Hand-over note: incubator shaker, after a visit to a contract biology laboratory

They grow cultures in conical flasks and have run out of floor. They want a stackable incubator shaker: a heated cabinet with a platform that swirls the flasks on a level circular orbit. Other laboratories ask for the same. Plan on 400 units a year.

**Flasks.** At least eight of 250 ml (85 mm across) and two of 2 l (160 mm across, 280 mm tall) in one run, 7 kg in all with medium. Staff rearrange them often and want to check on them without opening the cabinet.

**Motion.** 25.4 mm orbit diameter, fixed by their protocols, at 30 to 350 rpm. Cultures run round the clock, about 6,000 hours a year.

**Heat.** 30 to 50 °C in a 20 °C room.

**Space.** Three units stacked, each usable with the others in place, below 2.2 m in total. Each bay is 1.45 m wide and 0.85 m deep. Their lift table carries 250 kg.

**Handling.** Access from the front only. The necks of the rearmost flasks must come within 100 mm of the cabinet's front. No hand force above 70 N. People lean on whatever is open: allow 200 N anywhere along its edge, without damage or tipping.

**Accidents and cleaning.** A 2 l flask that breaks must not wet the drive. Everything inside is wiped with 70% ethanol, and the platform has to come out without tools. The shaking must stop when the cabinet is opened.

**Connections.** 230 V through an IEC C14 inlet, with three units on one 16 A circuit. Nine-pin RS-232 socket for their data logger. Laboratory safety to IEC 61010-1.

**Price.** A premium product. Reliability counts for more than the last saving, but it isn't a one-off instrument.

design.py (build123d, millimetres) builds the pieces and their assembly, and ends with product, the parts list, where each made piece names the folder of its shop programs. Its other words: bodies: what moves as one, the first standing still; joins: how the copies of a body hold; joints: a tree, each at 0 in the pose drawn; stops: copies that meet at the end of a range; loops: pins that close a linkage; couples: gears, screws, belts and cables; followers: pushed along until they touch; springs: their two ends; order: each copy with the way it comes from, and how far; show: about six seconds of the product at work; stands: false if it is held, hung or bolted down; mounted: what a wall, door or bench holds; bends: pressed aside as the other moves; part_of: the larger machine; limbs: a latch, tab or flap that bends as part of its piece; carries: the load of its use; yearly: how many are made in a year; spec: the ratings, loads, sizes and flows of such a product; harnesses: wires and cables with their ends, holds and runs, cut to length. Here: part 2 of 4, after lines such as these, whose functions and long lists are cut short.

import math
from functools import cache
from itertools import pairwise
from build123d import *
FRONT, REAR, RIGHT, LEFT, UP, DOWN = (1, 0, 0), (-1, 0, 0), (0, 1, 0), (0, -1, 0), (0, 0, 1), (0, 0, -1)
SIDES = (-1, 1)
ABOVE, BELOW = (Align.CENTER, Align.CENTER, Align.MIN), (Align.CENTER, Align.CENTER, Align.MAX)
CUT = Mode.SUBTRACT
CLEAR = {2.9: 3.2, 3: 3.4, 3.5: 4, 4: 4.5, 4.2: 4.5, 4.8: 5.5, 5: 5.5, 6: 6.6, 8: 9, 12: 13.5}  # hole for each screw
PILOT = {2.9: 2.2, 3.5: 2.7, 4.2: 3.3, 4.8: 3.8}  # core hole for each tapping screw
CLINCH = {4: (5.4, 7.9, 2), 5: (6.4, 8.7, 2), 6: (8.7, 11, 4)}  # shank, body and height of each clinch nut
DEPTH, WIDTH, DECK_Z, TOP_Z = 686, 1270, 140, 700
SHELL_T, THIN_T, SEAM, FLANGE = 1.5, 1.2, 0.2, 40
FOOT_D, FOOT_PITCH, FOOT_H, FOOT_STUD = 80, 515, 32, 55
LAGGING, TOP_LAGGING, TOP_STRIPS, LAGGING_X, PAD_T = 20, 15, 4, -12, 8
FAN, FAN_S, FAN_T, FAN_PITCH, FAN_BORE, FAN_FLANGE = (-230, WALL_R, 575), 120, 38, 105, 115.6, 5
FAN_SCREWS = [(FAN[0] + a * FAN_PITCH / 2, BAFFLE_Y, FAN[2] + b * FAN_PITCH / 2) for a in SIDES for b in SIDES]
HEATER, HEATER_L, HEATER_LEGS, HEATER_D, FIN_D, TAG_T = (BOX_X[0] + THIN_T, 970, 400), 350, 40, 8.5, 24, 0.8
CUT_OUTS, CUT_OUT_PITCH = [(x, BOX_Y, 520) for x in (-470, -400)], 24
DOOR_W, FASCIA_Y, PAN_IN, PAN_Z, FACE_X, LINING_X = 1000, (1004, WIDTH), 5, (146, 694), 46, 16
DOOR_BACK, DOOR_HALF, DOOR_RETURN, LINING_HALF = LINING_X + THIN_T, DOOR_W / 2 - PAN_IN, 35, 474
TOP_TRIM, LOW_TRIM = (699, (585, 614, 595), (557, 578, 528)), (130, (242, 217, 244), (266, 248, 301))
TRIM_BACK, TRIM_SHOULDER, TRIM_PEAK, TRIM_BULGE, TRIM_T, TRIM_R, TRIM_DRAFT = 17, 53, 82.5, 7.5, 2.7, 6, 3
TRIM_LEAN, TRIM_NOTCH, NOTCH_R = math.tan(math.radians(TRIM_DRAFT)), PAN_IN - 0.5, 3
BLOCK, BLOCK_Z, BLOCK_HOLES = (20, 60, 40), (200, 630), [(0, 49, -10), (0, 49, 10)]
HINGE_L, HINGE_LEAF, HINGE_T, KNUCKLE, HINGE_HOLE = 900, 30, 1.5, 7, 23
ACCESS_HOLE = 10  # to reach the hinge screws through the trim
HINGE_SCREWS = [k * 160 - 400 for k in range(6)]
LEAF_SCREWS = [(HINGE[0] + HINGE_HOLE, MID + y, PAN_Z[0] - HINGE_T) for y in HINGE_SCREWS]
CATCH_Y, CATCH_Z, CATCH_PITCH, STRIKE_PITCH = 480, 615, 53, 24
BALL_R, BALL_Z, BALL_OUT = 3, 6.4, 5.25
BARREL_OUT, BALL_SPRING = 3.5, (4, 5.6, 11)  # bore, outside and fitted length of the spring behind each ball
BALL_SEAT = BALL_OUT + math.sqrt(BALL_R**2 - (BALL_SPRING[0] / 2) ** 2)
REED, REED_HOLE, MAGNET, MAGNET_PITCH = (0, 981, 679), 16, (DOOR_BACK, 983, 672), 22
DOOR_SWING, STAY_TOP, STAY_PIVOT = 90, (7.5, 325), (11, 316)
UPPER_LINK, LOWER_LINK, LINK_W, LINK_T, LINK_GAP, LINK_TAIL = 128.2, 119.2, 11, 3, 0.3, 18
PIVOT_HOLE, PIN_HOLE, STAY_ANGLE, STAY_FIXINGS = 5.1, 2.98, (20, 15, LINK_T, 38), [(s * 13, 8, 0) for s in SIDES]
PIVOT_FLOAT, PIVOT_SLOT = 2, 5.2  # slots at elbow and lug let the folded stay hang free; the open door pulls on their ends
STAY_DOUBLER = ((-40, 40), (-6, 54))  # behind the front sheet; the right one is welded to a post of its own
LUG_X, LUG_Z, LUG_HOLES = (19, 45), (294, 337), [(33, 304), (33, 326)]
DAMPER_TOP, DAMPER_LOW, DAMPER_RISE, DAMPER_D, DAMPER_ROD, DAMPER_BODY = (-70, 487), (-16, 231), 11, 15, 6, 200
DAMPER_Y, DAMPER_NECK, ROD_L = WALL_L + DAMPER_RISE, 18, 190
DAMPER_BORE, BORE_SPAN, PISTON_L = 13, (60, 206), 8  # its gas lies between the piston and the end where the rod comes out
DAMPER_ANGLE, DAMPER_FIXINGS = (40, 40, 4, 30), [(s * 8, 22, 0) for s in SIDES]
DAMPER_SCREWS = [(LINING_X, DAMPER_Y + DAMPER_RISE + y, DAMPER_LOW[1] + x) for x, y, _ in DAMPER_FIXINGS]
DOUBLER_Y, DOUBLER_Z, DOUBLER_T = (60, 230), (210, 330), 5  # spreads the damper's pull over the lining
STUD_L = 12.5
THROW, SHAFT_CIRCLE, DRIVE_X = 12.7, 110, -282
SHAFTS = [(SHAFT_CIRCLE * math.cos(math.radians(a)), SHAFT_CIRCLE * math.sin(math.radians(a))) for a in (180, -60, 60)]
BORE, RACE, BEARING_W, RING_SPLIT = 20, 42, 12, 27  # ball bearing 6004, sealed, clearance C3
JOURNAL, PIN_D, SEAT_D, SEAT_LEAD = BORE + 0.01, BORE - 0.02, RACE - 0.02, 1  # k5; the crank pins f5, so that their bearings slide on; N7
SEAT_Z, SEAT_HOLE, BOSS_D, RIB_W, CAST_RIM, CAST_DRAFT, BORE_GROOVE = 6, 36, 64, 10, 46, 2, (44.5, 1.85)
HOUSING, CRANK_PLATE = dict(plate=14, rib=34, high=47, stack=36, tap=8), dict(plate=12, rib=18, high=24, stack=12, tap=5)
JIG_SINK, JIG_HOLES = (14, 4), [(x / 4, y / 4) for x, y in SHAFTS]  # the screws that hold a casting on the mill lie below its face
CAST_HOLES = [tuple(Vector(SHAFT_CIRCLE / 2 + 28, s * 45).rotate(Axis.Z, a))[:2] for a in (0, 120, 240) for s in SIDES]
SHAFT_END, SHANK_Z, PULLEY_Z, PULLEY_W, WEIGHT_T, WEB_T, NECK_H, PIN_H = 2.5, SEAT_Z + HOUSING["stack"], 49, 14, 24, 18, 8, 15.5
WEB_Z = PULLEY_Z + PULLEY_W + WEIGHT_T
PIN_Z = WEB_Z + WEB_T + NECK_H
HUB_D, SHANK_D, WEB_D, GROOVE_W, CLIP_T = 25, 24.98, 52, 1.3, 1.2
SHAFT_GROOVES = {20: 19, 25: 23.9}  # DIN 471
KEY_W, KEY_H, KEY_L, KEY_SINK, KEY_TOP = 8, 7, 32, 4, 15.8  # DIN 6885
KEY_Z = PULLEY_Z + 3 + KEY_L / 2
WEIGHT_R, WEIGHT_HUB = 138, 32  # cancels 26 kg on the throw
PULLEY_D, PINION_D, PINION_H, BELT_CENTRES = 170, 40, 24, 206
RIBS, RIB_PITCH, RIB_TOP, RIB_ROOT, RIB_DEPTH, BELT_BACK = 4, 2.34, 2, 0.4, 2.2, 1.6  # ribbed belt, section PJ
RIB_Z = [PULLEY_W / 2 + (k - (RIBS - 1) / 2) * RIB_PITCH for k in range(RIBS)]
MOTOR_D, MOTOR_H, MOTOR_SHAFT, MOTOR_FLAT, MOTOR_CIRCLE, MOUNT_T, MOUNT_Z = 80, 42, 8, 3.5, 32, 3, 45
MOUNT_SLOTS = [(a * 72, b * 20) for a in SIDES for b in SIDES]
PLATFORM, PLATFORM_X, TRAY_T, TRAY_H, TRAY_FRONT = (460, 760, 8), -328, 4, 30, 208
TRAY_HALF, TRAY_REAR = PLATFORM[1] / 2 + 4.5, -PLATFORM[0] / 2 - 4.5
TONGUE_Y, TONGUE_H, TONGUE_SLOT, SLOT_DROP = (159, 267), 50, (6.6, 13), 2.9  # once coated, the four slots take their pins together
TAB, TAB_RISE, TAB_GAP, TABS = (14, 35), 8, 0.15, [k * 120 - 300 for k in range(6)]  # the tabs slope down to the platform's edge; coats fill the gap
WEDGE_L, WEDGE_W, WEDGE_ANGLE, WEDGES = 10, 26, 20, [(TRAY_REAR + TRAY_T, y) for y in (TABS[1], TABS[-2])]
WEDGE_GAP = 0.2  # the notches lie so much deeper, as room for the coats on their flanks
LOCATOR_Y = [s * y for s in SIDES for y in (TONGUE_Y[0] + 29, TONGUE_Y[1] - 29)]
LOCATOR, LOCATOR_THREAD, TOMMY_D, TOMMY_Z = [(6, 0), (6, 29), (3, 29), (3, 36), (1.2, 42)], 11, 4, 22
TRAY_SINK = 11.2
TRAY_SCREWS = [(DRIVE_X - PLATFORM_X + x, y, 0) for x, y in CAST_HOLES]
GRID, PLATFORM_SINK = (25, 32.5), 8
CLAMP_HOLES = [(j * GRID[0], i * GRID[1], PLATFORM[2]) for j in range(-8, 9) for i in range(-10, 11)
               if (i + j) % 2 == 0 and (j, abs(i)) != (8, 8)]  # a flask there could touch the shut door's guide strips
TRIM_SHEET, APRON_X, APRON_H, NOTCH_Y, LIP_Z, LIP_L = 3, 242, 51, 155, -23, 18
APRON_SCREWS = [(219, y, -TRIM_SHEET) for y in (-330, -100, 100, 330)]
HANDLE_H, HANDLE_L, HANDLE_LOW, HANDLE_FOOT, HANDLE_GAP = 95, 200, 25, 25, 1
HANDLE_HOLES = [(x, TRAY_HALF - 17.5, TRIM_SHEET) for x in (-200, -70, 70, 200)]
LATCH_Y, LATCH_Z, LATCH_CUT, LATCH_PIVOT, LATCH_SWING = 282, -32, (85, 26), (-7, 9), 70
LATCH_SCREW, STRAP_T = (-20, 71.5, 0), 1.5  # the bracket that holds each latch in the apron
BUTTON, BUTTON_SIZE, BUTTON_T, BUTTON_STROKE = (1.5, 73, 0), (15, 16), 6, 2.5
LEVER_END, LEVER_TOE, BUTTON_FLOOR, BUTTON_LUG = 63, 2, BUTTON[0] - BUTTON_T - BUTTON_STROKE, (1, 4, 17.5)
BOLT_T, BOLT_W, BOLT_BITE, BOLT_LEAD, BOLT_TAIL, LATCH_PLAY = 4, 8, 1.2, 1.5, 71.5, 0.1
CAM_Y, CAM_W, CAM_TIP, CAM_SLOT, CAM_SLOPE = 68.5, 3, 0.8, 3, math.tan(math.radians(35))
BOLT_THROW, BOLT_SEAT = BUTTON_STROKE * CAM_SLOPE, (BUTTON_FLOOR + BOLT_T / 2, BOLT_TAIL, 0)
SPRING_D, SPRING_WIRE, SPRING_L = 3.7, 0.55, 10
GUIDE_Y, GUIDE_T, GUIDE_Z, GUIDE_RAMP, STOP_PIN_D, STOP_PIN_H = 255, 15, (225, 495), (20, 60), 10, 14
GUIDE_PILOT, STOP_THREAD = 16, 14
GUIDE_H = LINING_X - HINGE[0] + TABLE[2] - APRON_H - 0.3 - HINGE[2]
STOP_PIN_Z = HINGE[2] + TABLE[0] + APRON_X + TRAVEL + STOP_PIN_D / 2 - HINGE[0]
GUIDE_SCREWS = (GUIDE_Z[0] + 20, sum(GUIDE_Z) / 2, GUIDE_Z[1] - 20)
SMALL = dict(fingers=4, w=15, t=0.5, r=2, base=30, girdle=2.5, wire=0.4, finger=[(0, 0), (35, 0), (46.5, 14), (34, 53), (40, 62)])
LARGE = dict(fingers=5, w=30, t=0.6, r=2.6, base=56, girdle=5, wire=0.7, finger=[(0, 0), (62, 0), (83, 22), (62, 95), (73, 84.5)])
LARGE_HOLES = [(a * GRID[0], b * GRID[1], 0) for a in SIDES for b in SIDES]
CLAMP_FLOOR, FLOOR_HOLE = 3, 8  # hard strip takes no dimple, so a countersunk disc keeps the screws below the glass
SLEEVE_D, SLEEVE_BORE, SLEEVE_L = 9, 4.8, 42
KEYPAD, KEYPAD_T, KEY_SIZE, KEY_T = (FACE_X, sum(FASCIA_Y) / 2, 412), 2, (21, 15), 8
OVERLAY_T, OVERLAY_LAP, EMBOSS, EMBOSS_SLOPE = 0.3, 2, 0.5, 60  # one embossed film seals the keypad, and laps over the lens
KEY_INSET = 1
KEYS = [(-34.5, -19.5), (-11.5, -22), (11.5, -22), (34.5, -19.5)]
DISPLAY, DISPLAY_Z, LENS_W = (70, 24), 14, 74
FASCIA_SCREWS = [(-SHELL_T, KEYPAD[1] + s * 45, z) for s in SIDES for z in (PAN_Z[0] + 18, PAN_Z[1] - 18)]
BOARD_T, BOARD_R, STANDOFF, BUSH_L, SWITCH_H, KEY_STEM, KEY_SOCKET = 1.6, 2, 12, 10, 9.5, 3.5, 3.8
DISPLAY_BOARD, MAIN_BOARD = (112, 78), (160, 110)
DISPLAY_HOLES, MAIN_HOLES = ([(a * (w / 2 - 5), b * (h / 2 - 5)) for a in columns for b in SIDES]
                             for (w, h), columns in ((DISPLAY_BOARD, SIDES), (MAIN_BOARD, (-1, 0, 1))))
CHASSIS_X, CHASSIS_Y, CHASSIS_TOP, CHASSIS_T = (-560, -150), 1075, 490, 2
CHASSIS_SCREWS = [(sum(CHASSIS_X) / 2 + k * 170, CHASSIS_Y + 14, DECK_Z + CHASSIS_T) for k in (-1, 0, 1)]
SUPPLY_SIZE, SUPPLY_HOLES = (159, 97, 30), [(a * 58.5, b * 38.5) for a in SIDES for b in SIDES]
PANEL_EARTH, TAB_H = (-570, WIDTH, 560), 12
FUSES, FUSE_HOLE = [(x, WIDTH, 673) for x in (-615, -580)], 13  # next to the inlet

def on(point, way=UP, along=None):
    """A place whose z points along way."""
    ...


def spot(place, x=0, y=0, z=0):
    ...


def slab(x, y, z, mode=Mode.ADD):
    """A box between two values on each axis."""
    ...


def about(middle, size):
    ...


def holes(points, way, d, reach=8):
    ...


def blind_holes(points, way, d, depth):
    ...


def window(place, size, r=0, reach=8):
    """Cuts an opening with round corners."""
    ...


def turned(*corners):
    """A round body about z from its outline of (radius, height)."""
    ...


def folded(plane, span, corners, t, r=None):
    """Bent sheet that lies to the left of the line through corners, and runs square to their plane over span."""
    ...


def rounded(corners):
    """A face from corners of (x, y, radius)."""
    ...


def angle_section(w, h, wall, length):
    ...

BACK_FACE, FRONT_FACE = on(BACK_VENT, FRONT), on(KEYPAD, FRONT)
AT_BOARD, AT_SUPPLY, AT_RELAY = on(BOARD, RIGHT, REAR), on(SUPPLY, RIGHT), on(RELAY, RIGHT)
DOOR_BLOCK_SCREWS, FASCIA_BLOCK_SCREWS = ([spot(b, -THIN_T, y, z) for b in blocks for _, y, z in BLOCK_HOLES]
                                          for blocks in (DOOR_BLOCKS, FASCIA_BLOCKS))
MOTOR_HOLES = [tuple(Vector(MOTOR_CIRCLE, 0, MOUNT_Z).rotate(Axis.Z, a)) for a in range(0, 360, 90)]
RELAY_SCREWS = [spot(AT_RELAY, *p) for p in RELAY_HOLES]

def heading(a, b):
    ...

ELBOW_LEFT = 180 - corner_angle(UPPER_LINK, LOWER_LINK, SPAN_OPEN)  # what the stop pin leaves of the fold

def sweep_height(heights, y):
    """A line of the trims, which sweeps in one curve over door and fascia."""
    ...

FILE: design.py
def trim_body(style, span, back, wall=0):
    """A trim's outer face, or with wall its inner one."""
    edge, creases, lips = style
    s, root = math.copysign(1, edge - lips[0]), back - 15
    lean = s * (TRIM_SHOULDER - root) * TRIM_LEAN
    with BuildPart() as body:
        for y in (span[0] - 10, sum(span) / 2, span[1] + 10):
            shoulder, peak, lip = (TRIM_SHOULDER, edge - s), (TRIM_PEAK, sweep_height(creases, y)), (TRIM_SHOULDER, sweep_height(lips, y) + s)
            with BuildSketch(Plane.XZ.offset(-y)) as section:
                with BuildLine():
                    Polyline(peak, lip, (root, lip[1] - lean), (root, shoulder[1] + lean), shoulder)
                    SagittaArc(shoulder, peak, s * TRIM_BULGE)
                make_face()
                fillet(section.vertices().filter_by_position(Axis.X, FACE_X, TRIM_PEAK + 1), TRIM_R)
                if wall:
                    offset(amount=-wall)
        loft()
        for y, k in zip(span, SIDES):
            end = Plane((TRIM_BACK, y - k * wall, 0), z_dir=(-TRIM_LEAN, -k, 0))
            split(bisect_by=end)
            face = body.faces().filter_by(GeomType.PLANE).sort_by(Axis.Y)[0 if k < 0 else -1]
            fillet(face.edges().sort_by(Axis.X)[1:], TRIM_R - 1 - wall)
    return body.part


def trim(style, span, back):
    with BuildPart() as shell:
        add(trim_body(style, span, back))
        add(trim_body(style, span, back, TRIM_T), mode=CUT)
        split(bisect_by=Plane.YZ.offset(back))
        window(Pos(0, sum(span) / 2, style[2][0]), (2 * (FACE_X + SEAM), span[1] - span[0] - 2 * TRIM_NOTCH), NOTCH_R, 50)  # room for the pan
    return shell.part


DOOR_TRIMS, FASCIA_TRIMS = ([(style, span, back) for style in (TOP_TRIM, LOW_TRIM)] for span, back in (((0, DOOR_W), TRIM_BACK), (FASCIA_Y, 1)))


def make_door_top_trim():
    return trim(*DOOR_TRIMS[0])


def make_door_low_trim():
    with BuildPart() as shell:
        add(trim(*DOOR_TRIMS[1]))
        holes([(x, y, LOW_TRIM[0]) for x, y, _ in LEAF_SCREWS], UP, ACCESS_HOLE)
    return shell.part


def make_fascia_top_trim():
    return trim(*FASCIA_TRIMS[0])


def make_fascia_low_trim():
    return trim(*FASCIA_TRIMS[1])


def make_trim_block():
    with BuildPart() as block:
        slab((0, BLOCK[0]), (0, BLOCK[1]), about(0, BLOCK[2]))
        split(bisect_by=Plane((0, 0, 0), z_dir=(-TRIM_LEAN, 1, 0)))
        holes(BLOCK_HOLES, FRONT, PILOT[4.2], BLOCK[0])
    return block.part


def make_guide_strip():
    (z0, z1), (drop, run) = GUIDE_Z, GUIDE_RAMP
    with BuildPart() as strip:
        with BuildSketch(Plane.XZ):
            add(rounded([(0, z0, 0), (0, z1, 0), (-GUIDE_H, z1, 4), (-GUIDE_H, z0 + run, 20), (drop - GUIDE_H, z0, 4)]))
            with Locations((-GUIDE_H / 2, (z0 + z1) / 2)), GridLocations(0, 115, 1, 2):
                SlotOverall(90, 36, rotation=90, mode=CUT)
        extrude(amount=GUIDE_T / 2, both=True)
        blind_holes([(0, 0, z) for z in GUIDE_SCREWS], REAR, PILOT[4.2], GUIDE_PILOT)
        holes([(-GUIDE_H, 0, STOP_PIN_Z)], FRONT, 6, STOP_THREAD)
        blind_holes([(-GUIDE_H, 0, STOP_PIN_Z)], FRONT, 5, STOP_THREAD + 2)
    return strip.part


STOP_SLOT = (1.5, 2)
STOP_PIN = [(0, -12), (2.3, -12), (3, -11.3), (3, -2), (2.2, -2), (2.2, 0), (STOP_PIN_D / 2, 0), (STOP_PIN_D / 2, STOP_PIN_H - 1),
            (STOP_PIN_D / 2 - 1, STOP_PIN_H), (0, STOP_PIN_H)]


def make_stop_pin():
    with BuildPart() as pin:
        add(turned(*STOP_PIN))
        slab(about(0, STOP_SLOT[0]), about(0, STOP_PIN_D), about(STOP_PIN_H, 2 * STOP_SLOT[1]), CUT)
    return pin.part


def make_upper_link():
    with BuildPart() as link:
        with BuildSketch():
            SlotCenterPoint(((UPPER_LINK + LINK_TAIL) / 2, 0), (0, 0), LINK_W)
            with Locations((UPPER_LINK - PIVOT_FLOAT / 2, 0)):
                SlotCenterToCenter(PIVOT_FLOAT, PIVOT_SLOT, mode=CUT)
        extrude(amount=LINK_T / 2, both=True)
        holes([(0, 0, 0)], UP, 4)
        holes([(UPPER_LINK + LINK_TAIL, 0, 0)], UP, PIN_HOLE)
    return link.part


def make_lower_link():
    with BuildPart() as link:
        with BuildSketch():
            SlotCenterPoint((LOWER_LINK / 2, 0), (0, 0), LINK_W)
            with Locations(Rot(0, 0, -ELBOW_LEFT) * Pos(LINK_TAIL, 1.5 - 10)):  # the stop pin lands here when the door is level
                SlotOverall(20, 4, rotation=90, mode=CUT)
        extrude(amount=LINK_T / 2, both=True)
        holes([(0, 0, 0), (LOWER_LINK, 0, 0)], UP, 4)
    return link.part


def make_stay_bracket():
    with BuildPart() as bracket:
        add(angle_section(*STAY_ANGLE))
        holes(STAY_FIXINGS, UP, CLEAR[4])
        holes([(0, 0, STAY_TOP[0])], RIGHT, PIVOT_HOLE, LINK_T)
    return bracket.part


def make_stay_doubler():
    with BuildPart() as doubler:
        slab(*STAY_DOUBLER, (-PAD_T, 0))
        fillet(doubler.edges().filter_by(Axis.Z), 4)
        holes(STAY_FIXINGS, UP, 4)
    return doubler.part


def make_stay_lug():
    (x0, x1), (z0, z1), (x, z) = LUG_X, LUG_Z, STAY_PIVOT
    with BuildPart() as lug:
        with BuildSketch():
            add(rounded([(x0, z0, 2), (x1, z0, 2), (x1, z1, 2), (x0, z1, 2), (x0, z + 7, 2), (x - 7, z + 7, 6), (x - 7, z - 7, 6), (x0, z - 7, 2)]))
            with Locations((x, z + PIVOT_FLOAT / 2)):
                SlotCenterToCenter(PIVOT_FLOAT, PIVOT_SLOT, rotation=90, mode=CUT)
        extrude(amount=LINK_T / 2, both=True)
        holes([(*p, 0) for p in LUG_HOLES], UP, CLEAR[5])
    return lug.part


def make_damper_bracket():
    with BuildPart() as bracket:
        add(angle_section(*DAMPER_ANGLE))
        slab((-16, -7), (-1, 5), (10, 41), CUT)  # room for the chamber's front lip
        holes(DAMPER_FIXINGS, UP, CLEAR[5])
        holes([(0, 0, LINING_X - DAMPER_LOW[0])], RIGHT, CLEAR[6])
    return bracket.part


def make_damper_doubler():
    with BuildPart() as doubler:
        slab((DOOR_BACK, DOOR_BACK + DOUBLER_T), DOUBLER_Y, DOUBLER_Z)
        fillet(doubler.edges().filter_by(Axis.X), 8)
        holes(DAMPER_SCREWS, FRONT, 5)
    return doubler.part


# Fascia and keypad

def key_face(end, grow=0):
    with BuildSketch() as face:
        w, h = KEY_SIZE[0] / 2 + grow, KEY_SIZE[1] / 2 + grow
        outer = (7 if end else 1.5) + grow
        add(rounded([(-w, -h, 1.5 + grow), (w, -h, outer), (w, h, outer), (-w, h, 1.5 + grow)]))
    return face.sketch


def key_openings(grow):
    with BuildSketch() as openings:
        for x, y in KEYS:
            with Locations(Pos(x, y) * Rot(0, 0, 180 * (x < 0))):
                add(key_face(abs(x) > KEY_SIZE[0], grow))
    return openings.sketch


def lens_face(grow=0):
    w, h = LENS_W / 2 + grow, 12 + grow
    with BuildSketch() as face:
        with BuildLine():
            for s in SIDES:
                SagittaArc((-s * w, DISPLAY_Z + s * h), (s * w, DISPLAY_Z + s * h), 7)
                Line((s * w, DISPLAY_Z - h), (s * w, DISPLAY_Z + h))
        make_face()
    return face.sketch


def make_fascia_pan():
    (y0, y1), (z0, z1), corner = (FASCIA_Y[0] + PAN_IN, FASCIA_Y[1] - PAN_IN), PAN_Z, 2 * THIN_T
    with BuildPart() as pan:
        add(folded(Plane.XZ, (y0 + corner, y1 - corner), [(0, z0 + 28), (0, z0), (FACE_X, z0), (FACE_X, z1), (0, z1), (0, z1 - 28)], THIN_T))
        add(folded(Plane.XY, (z0 + corner, z1 - corner), [(0, y0), (FACE_X, y0), (FACE_X, y1), (0, y1)], THIN_T))
        window(FRONT_FACE * Pos(0, DISPLAY_Z), (DISPLAY[0] - 4, DISPLAY[1]), 2)
        window(FRONT_FACE * Pos(0, -21), (2 * KEYS[-1][0] + KEY_SIZE[0] + 2, 21), 6)
        holes(FASCIA_BLOCK_SCREWS, FRONT, CLEAR[4.2])
        holes(FASCIA_SCREWS, FRONT, PILOT[4.2])
    return pan.part


def keypad_face():
    with BuildSketch() as face:
        with BuildLine():
            ThreePointArc((-46, 29), (0, 37), (46, 29))
            ThreePointArc((46, 29), (61, 10), (52, -7))
            Line((52, -7), (52, -20))
            ThreePointArc((52, -20), (49, -28), (41, -33))
            ThreePointArc((41, -33), (0, -37), (-41, -33))
            mirror([e for e in edges() if e.bounding_box().min.X > 0], Plane.YZ)
        make_face()
    return face.sketch


def make_keypad_bezel():
    with BuildPart() as bezel:
        with BuildSketch():
            add(keypad_face())
            add(lens_face(0.1), mode=CUT)
            add(key_openings(0.2 - KEY_INSET), mode=CUT)
        extrude(amount=KEYPAD_T)
    return bezel.part


def key_pads(wall=0):
    """The underside of the embossed pads, or with wall their top."""
    feet = key_openings(wall * math.tan(math.radians(90 - EMBOSS_SLOPE) / 2))
    with BuildPart() as pads:
        extrude(Pos(0, 0, wall) * feet, EMBOSS, taper=EMBOSS_SLOPE)
    return pads.part


def overlay_window():
    with BuildSketch() as face:
        add(lens_face(-OVERLAY_LAP))
        fillet(face.vertices(), 1.5)
    return face.sketch


def make_keypad_overlay():
    with BuildPart() as film:  # bonded to bezel and lens, free over the keys
        extrude(keypad_face(), OVERLAY_T, UP)
        extrude(overlay_window(), OVERLAY_T, UP, mode=CUT)
        add(key_pads(OVERLAY_T))
        add(key_pads(), mode=CUT)
    return film.part


def make_display_lens():
    with BuildPart() as lens:
        add(lens_face())
        extrude(amount=KEYPAD_T)
    return lens.part


def key(end):
    with BuildPart() as cap:
        add(key_face(end, -KEY_INSET))
        extrude(amount=KEY_T, dir=UP)
        blind_holes([(0, 0, 0)], UP, KEY_STEM, KEY_SOCKET)
    return cap.part


def make_arrow_key():
    return key(False)


def make_end_key():
    return key(True)


def board(size, places):
    with BuildPart() as plate:
        with BuildSketch():
            RectangleRounded(*size, BOARD_R)
            with Locations(*places):
                Circle(1.6, mode=CUT)
        extrude(amount=BOARD_T)
    return plate.part


def make_display_board():
    return board(DISPLAY_BOARD, DISPLAY_HOLES)


def make_main_board():
    return board(MAIN_BOARD, MAIN_HOLES)


def make_chassis():
    (x0, x1), back, corner = CHASSIS_X, CHASSIS_Y - CHASSIS_T, 2 * CHASSIS_T
    with BuildPart() as chassis:
        add(folded(Plane.XY, (DECK_Z + corner, CHASSIS_TOP),
                   [(x1, CHASSIS_Y - 22), (x1, CHASSIS_Y), (x0, CHASSIS_Y), (x0, CHASSIS_Y - 22)], CHASSIS_T))
        add(folded(Plane.YZ, (x0 + corner, x1 - corner), [(back, DECK_Z + 30), (back, DECK_Z), (CHASSIS_Y + 24, DECK_Z)], CHASSIS_T))
        holes(CHASSIS_SCREWS, UP, CLEAR[4])
        holes([spot(AT_BOARD, *p, -STANDOFF) for p in MAIN_HOLES], RIGHT, 4.2)
        holes([spot(AT_SUPPLY, *p) for p in SUPPLY_HOLES], RIGHT, CLEAR[3])
        holes(RELAY_SCREWS, RIGHT, PILOT[4.2])
    return chassis.part


# Drive

def casting(plate, rib, high, stock=0, **_):
    """A three-cornered plate with a boss for each shaft and a rib between them."""
    with BuildPart() as body:
        with BuildSketch(Plane.XY.offset(-stock)):
            RegularPolygon(SHAFT_CIRCLE, 3, rotation=180)
            offset(amount=CAST_RIM + stock * math.tan(math.radians(CAST_DRAFT)))
        extrude(amount=plate + stock, taper=CAST_DRAFT)
        for a in (0, 120, 240):
            with BuildSketch(Plane.XY.offset(plate - 1)):
                with Locations(Rot(0, 0, a) * Pos(SHAFT_CIRCLE / 2, 0)):
                    Rectangle(RIB_W, SHAFT_CIRCLE * math.sqrt(3))
            extrude(amount=rib - plate + 1, taper=CAST_DRAFT)
        with Locations(*SHAFTS):
            Cone(BOSS_D / 2, BOSS_D / 2 - (high + stock) * math.tan(math.radians(CAST_DRAFT)), high + stock, align=ABOVE)
        fillet([e for e in body.edges().filter_by_position(Axis.Z, plate - 0.01, rib - 0.01) if e.bounding_box().max.Z < rib + 0.01], 3)
    return body.part


def bearing_casting(sizes):
    with BuildPart() as body:
        add(casting(**sizes))
        with Locations(*[(x, y, SEAT_Z) for x, y in SHAFTS]):
            Cylinder(SEAT_D / 2, sizes["high"], align=ABOVE, mode=CUT)
            Cylinder(SEAT_HOLE / 2, SEAT_Z, align=BELOW, mode=CUT)
            with Locations((0, 0, sizes["stack"])):
                Cylinder(BORE_GROOVE[0] / 2, BORE_GROOVE[1], align=ABOVE, mode=CUT)
        with Locations(*[(x, y, sizes["high"]) for x, y in SHAFTS]):
            Cone(SEAT_D / 2, SEAT_D / 2 + SEAT_LEAD, SEAT_LEAD, align=BELOW, mode=CUT)
        holes([(*p, 0) for p in CAST_HOLES], UP, sizes["tap"], sizes["plate"])
        holes([(*p, 0) for p in JIG_HOLES], UP, CLEAR[6], sizes["plate"])
        blind_holes([(*p, 0) for p in JIG_HOLES], UP, *JIG_SINK)
    return body.part


def make_bearing_housing():
    return bearing_casting(HOUSING)


def make_crank_plate():
    return bearing_casting(CRANK_PLATE)


OUTER_SPACER, INNER_SPACER = (SEAT_HOLE, RACE - 0.2), (BORE + 0.1, HUB_D + 1)


def make_bearing_spacer():
    return make_ring(*OUTER_SPACER, BEARING_W)


def make_inner_spacer():
    return make_ring(*INNER_SPACER, BEARING_W)  # backs the upper inner ring while the shaft is pressed in


SHANK_GROOVES = [(BORE, SEAT_Z - GROOVE_W), (HUB_D, PULLEY_Z - GROOVE_W)]
PIN_GROOVE = (BORE, PIN_Z + BEARING_W)
SHANK = [(JOURNAL / 2 - 0.5, SHAFT_END), (JOURNAL / 2, SHAFT_END + 0.5), (JOURNAL / 2, SHANK_Z), (SHANK_D / 2, SHANK_Z), (SHANK_D / 2, WEB_Z),
         (WEB_D / 2, WEB_Z), (WEB_D / 2, WEB_Z + WEB_T)]
CRANK_PIN = [(PIN_D / 2 - 0.5, PIN_Z + PIN_H), (PIN_D / 2, PIN_Z + PIN_H - 0.5), (PIN_D / 2, PIN_Z), (HUB_D / 2, PIN_Z), (HUB_D / 2, WEB_Z + WEB_T)]


def clip_groove(d, z):
    return turned((SHAFT_GROOVES[d] / 2, z), (d, z), (d, z + GROOVE_W), (SHAFT_GROOVES[d] / 2, z + GROOVE_W))


def make_eccentric_shaft():
    with BuildPart() as shaft:
        add(turned((0, SHAFT_END), *SHANK, (0, WEB_Z + WEB_T)))
        for groove in SHANK_GROOVES:
            add(clip_groove(*groove), mode=CUT)
        with Locations((THROW, 0)):
            add(turned((0, PIN_Z + PIN_H), *CRANK_PIN, (0, WEB_Z + WEB_T)))
            add(clip_groove(*PIN_GROOVE), mode=CUT)
        with BuildSketch(on((HUB_D / 2 - KEY_SINK, 0, KEY_Z), FRONT, UP)):
            SlotOverall(KEY_L, KEY_W)
        extrude(amount=KEY_H, mode=CUT)
    return shaft.part


def ribbed_wheel(d, bore, high):
    with BuildPart() as wheel:
        add(turned((bore / 2, 0), (d / 2, 0), (d / 2, high), (bore / 2, high)))
        for z in RIB_Z:
            add(turned((d / 2, z - RIB_TOP / 2), (d / 2, z + RIB_TOP / 2), (d / 2 - RIB_DEPTH, z + RIB_ROOT / 2),
                       (d / 2 - RIB_DEPTH, z - RIB_ROOT / 2)), mode=CUT)
    return wheel.part


def make_drive_pulley():
    with BuildPart() as pulley:
        add(ribbed_wheel(PULLEY_D, HUB_D, PULLEY_W))
        slab((0, KEY_TOP), about(0, KEY_W), (0, PULLEY_W), CUT)
    return pulley.part


PINION_SCREW_Z = (PULLEY_W + PINION_H) / 2


def make_motor_pulley():
    with BuildPart() as pulley:
        add(ribbed_wheel(PINION_D, MOTOR_SHAFT, PINION_H))
        holes([(PINION_D / 2, 0, PINION_SCREW_Z)], FRONT, 5, PINION_D / 2)
    return pulley.part

def make_counterweight():
    with BuildPart() as weight:
        with BuildSketch() as outline:
            Circle(WEIGHT_R)
            split(bisect_by=Plane.YZ, keep=Keep.BOTTOM)
            Circle(WEIGHT_HUB)
            fillet(outline.vertices().filter_by_position(Axis.X, -0.1, 0.1), 8)
            Circle(HUB_D / 2, mode=CUT)
        extrude(amount=WEIGHT_T)
        slab((0, KEY_TOP), about(0, KEY_W), (0, WEIGHT_T), CUT)
    return weight.part


def make_motor_mount():
    leg, foot = MOTOR_D / 2 + 8, MOUNT_SLOTS[-1][0] + 14
    with BuildPart() as mount:
        add(folded(Plane.XZ, about(0, MOTOR_D), [(-foot, 0), (-leg, 0), (-leg, MOUNT_Z), (leg, MOUNT_Z), (leg, 0), (foot, 0)], MOUNT_T))
        holes([(0, 0, MOUNT_Z)], UP, 22)
        holes(MOTOR_HOLES, UP, CLEAR[5])
        with BuildSketch(), Locations(*MOUNT_SLOTS):
            SlotOverall(24, CLEAR[6], rotation=90)  # slides to tension the belt
        extrude(amount=MOUNT_T, mode=CUT)
    return mount.part


# Sub-platform, platform and clamps

def make_sub_platform():
    t = TRAY_T
    with BuildPart() as tray:
        add(folded(Plane.YZ, (TRAY_REAR + t, TRAY_FRONT), [(TRAY_HALF, TRAY_H), (TRAY_HALF, 0), (-TRAY_HALF, 0), (-TRAY_HALF, TRAY_H)], t))
        add(folded(Plane.XZ, about(0, 2 * (TRAY_HALF - t)), [(0, 0), (TRAY_REAR, 0), (TRAY_REAR, TRAY_H)], t))
        for s in SIDES:
            y0, y1 = sorted(s * y for y in TONGUE_Y)
            slab((TRAY_FRONT - 3 * t, TRAY_FRONT), (y0 - t, y1 + t), (-t, 0), CUT)
            add(folded(Plane.XZ, (y0, y1), [(TRAY_FRONT, -TONGUE_H), (TRAY_FRONT, 0), (0, 0)], t))
        for y in LOCATOR_Y:  # the pins lie under the slots' upper ends, which keep the platform down
            window(on((TRAY_FRONT, y, LATCH_Z - SLOT_DROP), FRONT), TONGUE_SLOT, 3)
        fillet(tray.edges().filter_by(Axis.X).group_by(Axis.Z)[0], 8)
        fillet(tray.edges().filter_by(Axis.Y).group_by(Axis.Z)[-1].group_by(Axis.X)[-1], 8)
        with Locations(*TRAY_SCREWS):
            CounterSinkHole(CLEAR[5] / 2, TRAY_SINK / 2, counter_sink_angle=90)
    return tray.part


def make_hold_down_tab():
    with BuildPart() as tab:
        slab((0, TAB[0]), about(0, TAB[1]), (0, TRAY_T))
        fillet(tab.edges().filter_by(Axis.Z).group_by(Axis.X)[-1], 3)
    return tab.part


def wedge_face(length):
    with BuildSketch() as face:
        Trapezoid(WEDGE_W, length, 90 - WEDGE_ANGLE, rotation=-90, align=(Align.CENTER, Align.MIN))
        fillet(face.vertices().group_by(Axis.X)[-1], 2)
    return face.sketch


def make_centring_wedge():
    with BuildPart() as wedge:  # welded along its back, under a tab
        extrude(wedge_face(WEDGE_L), TRAY_T, UP)
    return wedge.part


PLATFORM_FIXINGS = [(x, y, PLATFORM[2]) for x, y, _ in APRON_SCREWS] + [(x, s * y, PLATFORM[2]) for s in SIDES for x, y, _ in HANDLE_HOLES]


def make_platform():
    with BuildPart() as platform:
        with BuildSketch():
            RectangleRounded(*PLATFORM[:2], 4)
            with Locations(*WEDGES), Locations((WEDGE_GAP, 0)):
                add(wedge_face(WEDGE_L + 2), mode=CUT)
            with Locations(*[p[:2] for p in CLAMP_HOLES + PLATFORM_FIXINGS]):
                Circle(2.5, mode=CUT)
        extrude(amount=PLATFORM[2])
        with Locations(*CLAMP_HOLES + PLATFORM_FIXINGS):
            Cone(0, PLATFORM_SINK / 2, PLATFORM_SINK / 2, align=BELOW, mode=CUT)
    return platform.part


def make_apron():
    t = TRIM_SHEET
    with BuildPart() as apron:
        add(folded(Plane.XZ, about(0, PLATFORM[1]), [(APRON_X, -APRON_H), (APRON_X, 0), (TRAY_FRONT + 1.5, 0)], t))
        slab(about(APRON_X, 4 * t), about(0, 2 * NOTCH_Y), (-APRON_H, LIP_Z + 2 * t), CUT)
        fillet(apron.edges().filter_by(Axis.X).group_by(Axis.Z)[0], 6)
        add(folded(Plane.XZ, about(0, 2 * (NOTCH_Y - t)), [(APRON_X + LIP_L, LIP_Z), (APRON_X, LIP_Z), (APRON_X, -3 * t)], t))  # pull lip
        for s in SIDES:
            window(on((APRON_X, s * (LATCH_Y + LATCH_CUT[0] / 2), LATCH_Z), FRONT), LATCH_CUT, 0.5)
        holes([(APRON_X, y, LATCH_Z) for y in LOCATOR_Y], FRONT, 5)
        holes(APRON_SCREWS, UP, CLEAR[5], t)
    return apron.part


def make_locating_pin():
    with BuildPart() as pin:
        add(turned((0, 0), *LOCATOR, (0, LOCATOR[-1][1])))
        holes([(0, 0, 0)], UP, 5, LOCATOR_THREAD)
        blind_holes([(0, 0, 0)], UP, 4.2, LOCATOR_THREAD + 3)
        holes([(0, 0, TOMMY_Z)], FRONT, TOMMY_D)
    return pin.part


def make_side_handle():
    y, end = TRAY_HALF - HANDLE_GAP, PLATFORM[0] / 2 - 5
    with BuildPart() as handle:
        add(folded(Plane.YZ, about(0, 2 * end), [(y - HANDLE_FOOT, 0), (y, 0), (y, HANDLE_H), (y - 18, HANDLE_H)], TRIM_SHEET))
        for s in SIDES:
            window(on((s * (HANDLE_L / 2 + 100), y, HANDLE_LOW + 50), RIGHT), (200, 100), 8, HANDLE_FOOT)
        fillet([e for e in handle.edges().filter_by(Axis.Y) if abs(e.center().X) > end - 1 and e.center().Z > HANDLE_LOW - 1], 8)
        window(on((0, y, HANDLE_LOW + 27), RIGHT), (HANDLE_L - 26, 54), 6)
        holes(HANDLE_HOLES, UP, CLEAR[5], TRIM_SHEET)
    return handle.part


def clamp(screws, fingers, w, t, r, base, finger, **_):
    with BuildPart() as body:
        Cylinder(base, t, align=ABOVE)
        with PolarLocations(0, fingers, 45):
            add(folded(Plane.XZ, about(0, w), finger, t, r))
        holes(screws, UP, CLEAR[5])
    return body.part


def make_small_clamp():
    return clamp([(0, 0, 0)], **SMALL)


def make_large_clamp():
    return clamp(LARGE_HOLES, **LARGE)


def clamp_floor(screws, base, **_):
    with BuildPart() as disc:
        Cylinder(base - 1, CLAMP_FLOOR, align=BELOW)
        with Locations(*screws):
            CounterSinkHole(FLOOR_HOLE / 2, TRAY_SINK / 2, counter_sink_angle=90)
    return disc.part


def make_small_clamp_floor():
    return clamp_floor([(0, 0, 0)], **SMALL)


def make_large_clamp_floor():
    return clamp_floor(LARGE_HOLES, **LARGE)


def girdle_corners(fingers, w, r, girdle, finger, **_):
    """The girdle lies in the last bend of each finger and runs straight from one to the next."""
    down, up = heading(finger[-2], finger[-3]), heading(finger[-2], finger[-1])
    seat = Vector(*finger[-2]) + (down + up).normalized() * (r / math.sin(math.radians(down.get_angle(up) / 2)) - r + girdle / 2)
    return [Vector(seat.X, s * (w + girdle) / 2, seat.Y).rotate(Axis.Z, 45 + 360 * k / fingers) for k in range(fingers) for s in SIDES]


def make_girdle(sizes):
    first, second, *rest = girdle_corners(**sizes)
    joint, half = (first + second) / 2, (second - first).normalized() * 0.1
    with BuildPart() as ring:
        with BuildLine() as path:
            FilletPolyline(joint + half, second, *rest, first, joint - half, radius=sizes["girdle"])
        with BuildSketch(Plane(path.wire() @ 0, z_dir=path.wire() % 0)):
            Circle(sizes["girdle"] / 2)
            Circle(sizes["girdle"] / 2 - sizes["wire"], mode=CUT)
        sweep()
    return ring.part


def make_stretched_girdle():
    """A small girdle as the flask rounds it out."""
    seat = girdle_corners(**SMALL)[0]
    with BuildPart() as ring:
        with BuildSketch(Plane.XZ), Locations((math.hypot(seat.X, seat.Y) - 0.25, seat.Z)):
            Circle(SMALL["girdle"] / 2)
            Circle(SMALL["girdle"] / 2 - SMALL["wire"], mode=CUT)
        revolve(axis=Axis.Z, revolution_arc=359.6)
    return ring.part


def make_girdle_sleeve():
    return make_ring(SLEEVE_BORE, SLEEVE_D, SLEEVE_L)


# Bought parts

@cache
def make_screw(head, d, length):
    """Standard screws; the shank points down from the face that bears."""
    across, high = {"hex": {6: (10, 4), 8: (13, 5.3), 12: (18, 7.5)}, "button": {4: (7.6, 2.2), 5: (9.5, 2.75)}, "sunk": {5: (11.2, 3.1)},
                    "pan": {3: (5.6, 2.4), 4: (8, 3.1), 5: (9.5, 3.7)}, "tapping": {d: (1.9 * d, 0.83 * d)}, "set": {d: (d, 0)}}[head][d]
    tip = (0.1 * d, 0.8 * d) if head == "tapping" else (0.38 * d, 0.12 * d)
    with BuildPart() as screw:
        add(turned((0, -length), (tip[0], -length), (d / 2, tip[1] - length), (d / 2, 0), (0, 0)))
        if head == "hex":
            with BuildSketch():
                RegularPolygon(across / 2, 6, major_radius=False)
            extrude(amount=high)
        elif head == "sunk":
            Cone(d / 2, across / 2, high, align=BELOW)
        elif head != "set":
            Cylinder(across / 2, high, align=ABOVE)
            fillet(screw.edges().group_by(Axis.Z)[-1], high * (0.85 if head == "button" else 0.55))
        top = 0 if head == "sunk" else high
        if head in ("pan", "tapping"):
            with Locations((0, 0, top)), PolarLocations(0, 2, 0, 180):
                Box(d, d / 5, high, mode=CUT)
        elif head != "hex":
            with BuildSketch(Plane.XY.offset(top)):
                RegularPolygon(d * 0.27, 6, major_radius=False)
            extrude(amount=-0.39 * d, mode=CUT)
    return screw.part


def make_nut(d, across, high):
    with BuildPart() as nut:
        with BuildSketch():
            RegularPolygon(across / 2, 6, major_radius=False)
            Circle(d / 2, mode=CUT)
        extrude(amount=high)
    return nut.part


def make_ring(bore, outside, high):
    return turned((bore / 2, 0), (outside / 2, 0), (outside / 2, high), (bore / 2, high))


def make_clinch_nut(d):
    shank, body, high = CLINCH[d]
    return turned((d / 2, -0.9), (shank / 2, -0.9), (shank / 2, 0), (body / 2, 0), (body / 2, high), (d / 2, high))


def make_stud(d, length):
    return turned((0, 0), (d / 2, 0), (d / 2, length - 0.12 * d), (0.38 * d, length), (0, length))


def make_weld_bush():
    return turned((0, 0), (3.25, 0), (3.25, 1), (2.5, 1), (2.5, BUSH_L), (1.5, BUSH_L), (1.5, 3), (0, 3))


def make_circlip(inner, outer, t):
    with BuildPart() as clip:
        add(make_ring(inner, outer, t))
        slab(about(0, inner / 5), (-outer, 0), (0, t), CUT)
    return clip.part


def make_v_ring():
    """Stretched on a crank web, it turns with it; its lip presses on the collar and flings liquid off."""
    r, grip = WEB_D / 2, 0.6
    return turned((r - grip, 3), (r + 4.4, -0.2), (r + 5, 0.5), (r + 2, 2.8), (r + 5, 2.8), (r + 3, 7), (r - grip, 7))


def make_foot():
    with BuildPart() as foot:
        r = FOOT_D / 2
        add(turned((0, 0), (r - 1, 0), (r - 1, 4), (r, 4), (r, 10), (r - 3, 13), (14, 19), (10, 23), (6, 23), (6, FOOT_H + FOOT_STUD),
                   (0, FOOT_H + FOOT_STUD)))
        with BuildSketch(Plane.XY.offset(FOOT_H)):
            RegularPolygon(8.5, 6, major_radius=False)
        extrude(amount=-7)
    return foot.part


def make_shaft_key():
    with BuildPart() as bar:
        with BuildSketch():
            SlotOverall(KEY_L, KEY_W)
        extrude(amount=KEY_H)
    return bar.part


def make_belt():
    big, small, root = PULLEY_D / 2, PINION_D / 2, RIB_DEPTH - 0.3
    lean = math.degrees(math.asin((big - small) / BELT_CENTRES))
    a, b = Vector(big, 0).rotate(Axis.Z, lean), Vector(small, 0).rotate(Axis.Z, lean) + Vector(0, BELT_CENTRES)
    flank = RIB_TOP / 2 - (RIB_TOP - RIB_ROOT) / 2 * root / RIB_DEPTH
    ribs = [p for z in RIB_Z for p in ((0, z - RIB_TOP / 2), (-root, z - flank), (-root, z + flank), (0, z + RIB_TOP / 2))]
    with BuildPart() as belt:
        with BuildLine():
            Line(a, b)
            ThreePointArc(b, (0, BELT_CENTRES + small), (-b.X, b.Y))
            Line((-b.X, b.Y), (-a.X, a.Y))
            ThreePointArc((-a.X, a.Y), (0, -big), a)
        with BuildSketch(Plane(a, a.normalized(), a - b)):
            Polygon(*ribs, (BELT_BACK, ribs[-1][1]), (BELT_BACK, ribs[0][1]), align=None)
        sweep()
    return belt.part


def make_motor():
    with BuildPart() as motor:
        add(turned((0, MOUNT_Z - MOTOR_H), (MOTOR_D / 2, MOUNT_Z - MOTOR_H), (MOTOR_D / 2, MOUNT_Z), (10.9, MOUNT_Z), (10.9, MOUNT_Z + 2),
                   (0, MOUNT_Z + 2)))
        holes([(0, 0, MOUNT_Z)], UP, MOTOR_SHAFT + 0.05, 35)
        holes(MOTOR_HOLES, UP, 5, 9)
    return motor.part


def make_motor_shaft():
    with BuildPart() as shaft:
        add(turned((0, MOUNT_Z - 35), (MOTOR_SHAFT / 2, MOUNT_Z - 35), (MOTOR_SHAFT / 2, PULLEY_Z + PINION_H), (0, PULLEY_Z + PINION_H)))
        slab((MOTOR_FLAT, MOTOR_SHAFT), about(0, MOTOR_SHAFT), (PULLEY_Z + PULLEY_W, PULLEY_Z + PINION_H), CUT)
    return shaft.part


def make_hinge_leaf(fixed):
    """The pin runs along y; the leaf lies along +x, with its back under the knuckles."""
    with BuildPart() as leaf:
        slab((0, HINGE_LEAF), about(0, HINGE_L), (-KNUCKLE / 2, HINGE_T - KNUCKLE / 2))
        Cylinder(KNUCKLE / 2, HINGE_L, rotation=(90, 0, 0))
        with GridLocations(0, HINGE_L / 7.5, 1, 7 if fixed else 8):
            Box(KNUCKLE + 0.6, HINGE_L / 15 + 0.2, KNUCKLE + 0.2, mode=CUT)
        Cylinder(2 if fixed else 2.03, HINGE_L, rotation=(90, 0, 0), mode=Mode.ADD if fixed else CUT)
        holes([(HINGE_HOLE, y, 0) for y in HINGE_SCREWS], UP, CLEAR[4.2])
    return leaf.part


def make_pivot_screw():
    with BuildPart() as screw:
        grip = LINK_T + LINK_GAP
        add(turned((0, -LINK_T), (2, -LINK_T), (2, 0), (2.5, 0), (2.5, grip), (4, grip), (4, grip + 1.4), (3.2, grip + 2.2), (0, grip + 2.2)))
        with BuildSketch(Plane.XY.offset(grip + 2.2)):
            RegularPolygon(1.25, 6, major_radius=False)
        extrude(amount=-2, mode=CUT)
    return screw.part


def make_stay_pin(d=3, length=8, lead=0.5):
    with BuildPart() as pin:
        with Locations((0, 0, lead)):
            Cylinder(d / 2, length - lead, align=ABOVE)
        fillet(pin.edges().sort_by(Axis.Z)[-1], 0.08 * d)
        Cone(d / 2 - lead * math.tan(math.radians(15)), d / 2, lead, align=ABOVE)
    return pin.part


def make_catch():
    deep = BALL_SEAT + BALL_SPRING[2] - BARREL_OUT
    with BuildPart() as catch:
        Box(64, 14, 2, align=ABOVE)
        with PolarLocations(0, 2):
            with Locations(on((BARREL_OUT, 0, BALL_Z), FRONT)):
                add(turned((2.6, 0), (4.5, 0), (4.5, 17), (0, 17), (0, deep), (BALL_R + 0.05, deep), (BALL_R + 0.05, 0.6)))  # barrel with rolled lip
            with Locations((12, 0, 0)):
                Box(17, 5, 3, align=ABOVE)
        with BuildSketch(), GridLocations(CATCH_PITCH, 0, 2, 1):
            SlotOverall(CLEAR[3.5] + 2, CLEAR[3.5])  # slides to meet the strike
        extrude(amount=2, mode=CUT)
    return catch.part


def make_strike():
    with BuildPart() as strike:
        Box(34, 10, 1.5, align=ABOVE)
        with BuildSketch(Plane.XZ):
            Polygon((0, 0), (2.2, 0), (2.2, 12), (3, 12.8), (2.2, 14.7), (0, 14.7), align=None)  # a steep back and a gentle lead-in
            mirror(about=Plane.YZ)
        extrude(amount=4, both=True)
        holes([(s * STRIKE_PITCH / 2, 0, 0) for s in SIDES], UP, CLEAR[2.9], 2)
    return strike.part


def make_door_magnet():
    with BuildPart() as magnet:
        Box(32, 14, 2, align=ABOVE)
        Box(13, 14, 7, align=ABOVE)
        holes([(s * MAGNET_PITCH / 2, 0, 0) for s in SIDES], UP, CLEAR[2.9], 2)
    return magnet.part


def make_ball_stud():
    with BuildPart() as stud:  # DIN 71803 C10
        add(turned((0, -STUD_L), (3, -STUD_L), (3, 0), (2.7, 0), (2.7, DAMPER_RISE), (0, DAMPER_RISE)))
        add(make_nut(1, 9, 3.8))
        with Locations((0, 0, DAMPER_RISE)):
            Sphere(5)
    return stud.part


def damper_end(outline):
    """A ball socket at the origin, open toward -z, with a round body along x."""
    with BuildPart() as end:
        add(turned((0, -3), (7.5, -3), (7.5, 5.5), (6, 7), (0, 7)))
        add(turned((0, 6), (4.5, 6), (4.5, DAMPER_NECK), *outline), rotation=(0, 90, 0))
        Sphere(5.1, mode=CUT)
    return end.part


def make_damper_tube():
    end, guide, (floor, gland) = DAMPER_NECK + DAMPER_BODY, DAMPER_ROD / 2 + 0.1, BORE_SPAN
    return damper_end([(DAMPER_D / 2 - 2, DAMPER_NECK), (DAMPER_D / 2, DAMPER_NECK + 2), (DAMPER_D / 2, end), (guide, end), (guide, gland),
                       (DAMPER_BORE / 2, gland), (DAMPER_BORE / 2, floor), (0, floor)])


def make_damper_rod():
    return damper_end([(DAMPER_ROD / 2, DAMPER_NECK), (DAMPER_ROD / 2, ROD_L), (0, ROD_L)])


def make_damper_piston():
    return make_ring(DAMPER_ROD, DAMPER_BORE - 0.1, PISTON_L)


def make_latch_housing():
    (w, h), (px, py), (lug_t, lug_w, lug_span) = LATCH_CUT, LATCH_PIVOT, BUTTON_LUG
    with BuildPart() as housing:
        slab((0, 2), (-3, w + 3), about(0, h + 6))
        fillet(housing.edges().filter_by(Axis.X), 4)
        with BuildSketch():
            Polygon((0, 0.3), (0, w - 0.3), (-20, w - 6), (-20, 0.3), align=None)
        extrude(amount=h / 2 - 0.3, both=True)
        holes([LATCH_SCREW], FRONT, 5, 11)
        slab((-20, 2), (2, 64), about(0, 14.4), CUT)
        window(on(BUTTON, FRONT), BUTTON_SIZE, 5, BUTTON_T + BUTTON_STROKE)
        slab((BUTTON_FLOOR, BUTTON_FLOOR + BUTTON_STROKE + lug_t), about(BUTTON[1], lug_w + 2 * LATCH_PLAY), about(0, lug_span + 2 * LATCH_PLAY), CUT)
        slab((BUTTON_FLOOR, BUTTON_FLOOR + BOLT_T + LATCH_PLAY), (LEVER_END, BUTTON[1]), about(0, BOLT_W + 2 * LATCH_PLAY), CUT)
        holes([BOLT_SEAT], RIGHT, SPRING_D + 2 * LATCH_PLAY, SPRING_L)
        holes([(px, py, 0)], UP, 4.1, 10)
    return housing.part


def make_latch_bracket():
    (x, y, _), half = LATCH_SCREW, LATCH_CUT[1] / 2 + 2
    with BuildPart() as strap:
        add(folded(Plane.XZ, about(y, 14), [(-TRIM_SHEET, -half), (x, -half), (x, half), (-TRIM_SHEET, half)], STRAP_T))
        holes([LATCH_SCREW], FRONT, CLEAR[5])
    return strap.part


def cam_face(x0, x1, back):
    """The slope on which button and bolt meet, from x0 to x1, and a square back."""
    with BuildSketch() as face:
        Polygon((x0, back), (x1, back), *[(x, CAM_Y + (x - BUTTON[0] + BUTTON_T) * CAM_SLOPE) for x in (x1, x0)], align=None)
    return face.sketch


def make_latch_button():
    foot, (lug_t, lug_w, lug_span) = BUTTON[0] - BUTTON_T, BUTTON_LUG
    roof = foot + BOLT_T + LATCH_PLAY
    with BuildPart() as button:
        with BuildSketch(on(BUTTON, FRONT)):
            RectangleRounded(*[v - 0.2 for v in BUTTON_SIZE], 4.9)
        extrude(amount=-BUTTON_T)
        slab((foot, foot + lug_t), about(BUTTON[1], lug_w), about(0, lug_span))  # lugs keep it in the housing
        slab((foot, roof), about(BUTTON[1], BUTTON_SIZE[0]), about(0, BOLT_W + 2 * LATCH_PLAY), CUT)
        extrude(cam_face(foot, roof, CAM_Y - CAM_TIP), CAM_W / 2, both=True)
    return button.part


def make_latch_bolt():
    nose, top = LEVER_END - BOLT_BITE, BUTTON_FLOOR + BOLT_T
    with BuildPart() as bolt:  # greased; the shutting lever pushes it back by its sloped nose
        with BuildSketch():
            Polygon((BUTTON_FLOOR, nose), (top, nose + BOLT_LEAD), (top, BOLT_TAIL), (BUTTON_FLOOR, BOLT_TAIL), align=None)
        extrude(amount=BOLT_W / 2, both=True)
        extrude(cam_face(BUTTON_FLOOR, top, CAM_Y - CAM_SLOT), CAM_W / 2 + LATCH_PLAY, both=True, mode=CUT)
        with Locations(on(BOLT_SEAT, RIGHT)):
            Cylinder(SPRING_D / 2 - SPRING_WIRE - LATCH_PLAY, 2, align=ABOVE)
    return bolt.part


def make_latch_lever():
    (px, py), grip = LATCH_PIVOT, TRAY_FRONT - TRAY_T - APRON_X
    with BuildPart() as lever:
        with Locations((px, py)):
            Cylinder(5, 14)
            Cylinder(2, 19.6)
        with BuildSketch():
            Polygon((px - 2, py), (px + 4, py), (1.5, py + 12), (1.5, LEVER_END), (BUTTON_FLOOR - LEVER_TOE, LEVER_END), align=None)
        extrude(amount=7, both=True)
        slab((BUTTON_FLOOR - LATCH_PLAY, BUTTON_FLOOR + BOLT_T), (LEVER_END - BOLT_LEAD, LEVER_END), about(0, BOLT_W + 1), CUT)
        slab((grip - 5, px), about(py, 6), about(0, 10))
        slab((grip - 5, grip), (TONGUE_Y[1] - LATCH_Y - 12, py), about(0, 10))  # the pawl behind the tongue
    return lever.part


def make_flask():
    # Conical flask ISO 1773, 250 ml, to try the clamps with
    with BuildPart() as flask:
        with BuildSketch(Plane.XZ):
            add(rounded([(0, 1, 0), (10, 1, 0), (20, 0, 0), (47.5, 0, 16), (17, 111.5, 20), (17, 145, 0), (15, 145, 0), (15, 111.2, 22),
                         (44.9, 2, 14), (20.3, 2, 0), (10.3, 3, 0), (0, 3, 0)]))
        revolve(axis=Axis.Z)
    return flask.part


def make_fan_frame():
    with BuildPart() as frame:
        with BuildSketch(Plane.XY, Plane.XY.offset(FAN_T - FAN_FLANGE)):
            RectangleRounded(FAN_S, FAN_S, 6)
        extrude(amount=FAN_FLANGE)
        Cylinder(FAN_S / 2 - 0.2, FAN_T, align=ABOVE)
        Cylinder(FAN_BORE / 2, FAN_T, align=ABOVE, mode=CUT)
        Cylinder(27, 4.5, align=ABOVE)
        Cylinder(4, 30, align=ABOVE)
        with PolarLocations(0, 2, 0, 180):
            Box(FAN_BORE + 1, 5, 4.5, align=ABOVE)
        holes([(x - FAN[0], z - FAN[2], 0) for x, _, z in FAN_SCREWS], UP, 4.3, FAN_T)
    return frame.part


def make_fan_rotor():
    with BuildPart() as rotor:
        add(turned((4.05, 4.6), (27, 4.6), (27, FAN_T - 2), (0, FAN_T - 2), (0, 30), (4.05, 30)))
        with Locations((0, 0, FAN_T / 2 + 1)), PolarLocations(38, 5):
            Box(30, 38, 1.5, rotation=(40, 0, 0))
    return rotor.part


def make_heater():
    with BuildPart() as heater:
        top = HEATER_L - (HEATER_LEGS + HEATER_D) / 2
        with GridLocations(HEATER_LEGS, 0, 2, 1):
            add(turned((0, -25), (3.5, -25), (3.5, -15), (7, -15), (7, 0), (HEATER_D / 2, 0), (HEATER_D / 2, top), (0, top)))
            add(make_nut(1, 19, 5))
            Box(6.3, 0.8, 35, align=BELOW)
            add(turned((0, 30), (FIN_D / 2, 30), (FIN_D / 2, top), (0, top)))
        with BuildSketch(Plane.XY.offset(top)), Locations((HEATER_LEGS / 2, 0)):
            Circle(HEATER_D / 2)
        revolve(axis=Axis((0, 0, top), LEFT), revolution_arc=180)
    return heater.part


def tabs(points, z, length):
    """Push-on tabs, 6.3 wide."""
    with Locations(*[(x, y, z) for x, y in points]):
        Box(0.8, 6.3, abs(length), align=ABOVE if length > 0 else BELOW)


def make_earth_tag():
    with BuildPart() as tag:
        add(make_ring(14.2, 22, TAG_T))
        add(folded(Plane.XZ, about(0, 6.3), [(10, 0), (18, 0), (18, TAB_H)], TAG_T))
    return tag.part


def make_earth_tab():
    with BuildPart() as tab:
        Cylinder(4, TAG_T, align=ABOVE)
        tabs([(0, 0)], 0, TAB_H)
    return tab.part


def make_cut_out():
    with BuildPart() as disc:
        with BuildSketch():
            SlotOverall(32, 10, rotation=90)
        extrude(amount=0.7)
        Cylinder(7.5, 11, align=ABOVE)
        tabs([(-6, 0), (6, 0)], 11, 9)
        holes([(0, s * CUT_OUT_PITCH / 2, 0) for s in SIDES], UP, CLEAR[2.9], 1)
    return disc.part


def make_probe_clip():
    with BuildPart() as clip:
        slab((0, 15), about(0, 10), (0, 2.4))
        with Locations(on((0, 0, 3.2), RIGHT)):
            Cylinder(3.2, 10)
            Cylinder(2, 10, mode=CUT)
        holes([(10, 0, 0)], UP, CLEAR[3.5])
    return clip.part


def make_grommet(hole, bore, t):
    r = hole / 2
    return turned((bore / 2, 2), (r + 2, 2), (r + 2, 0), (r, 0), (r, -t), (r + 1.2, -t), (r, -t - 2), (bore / 2, -t - 2))


def round_snap(head, high, hole, length):
    r = hole / 2 - 0.05
    return turned((0, high), (head / 2 - 0.5, high), (head / 2, high - 0.5), (head / 2, 0), (r, 0), (r, -SHELL_T), (r + 0.5, -SHELL_T), (r - 0.3, -7),
                  (r - 0.3, -length), (0, -length))


def make_reed_switch():
    return round_snap(20, 1.5, REED_HOLE, 20)


def make_fuse_holder():
    with BuildPart() as holder:
        add(round_snap(16, 5, FUSE_HOLE, 30))
        slab(about(0, 1.2), about(0, 10), (4, 5), CUT)
        tabs([(-4.5, 0), (4.5, 0)], -30, -8)
    return holder.part
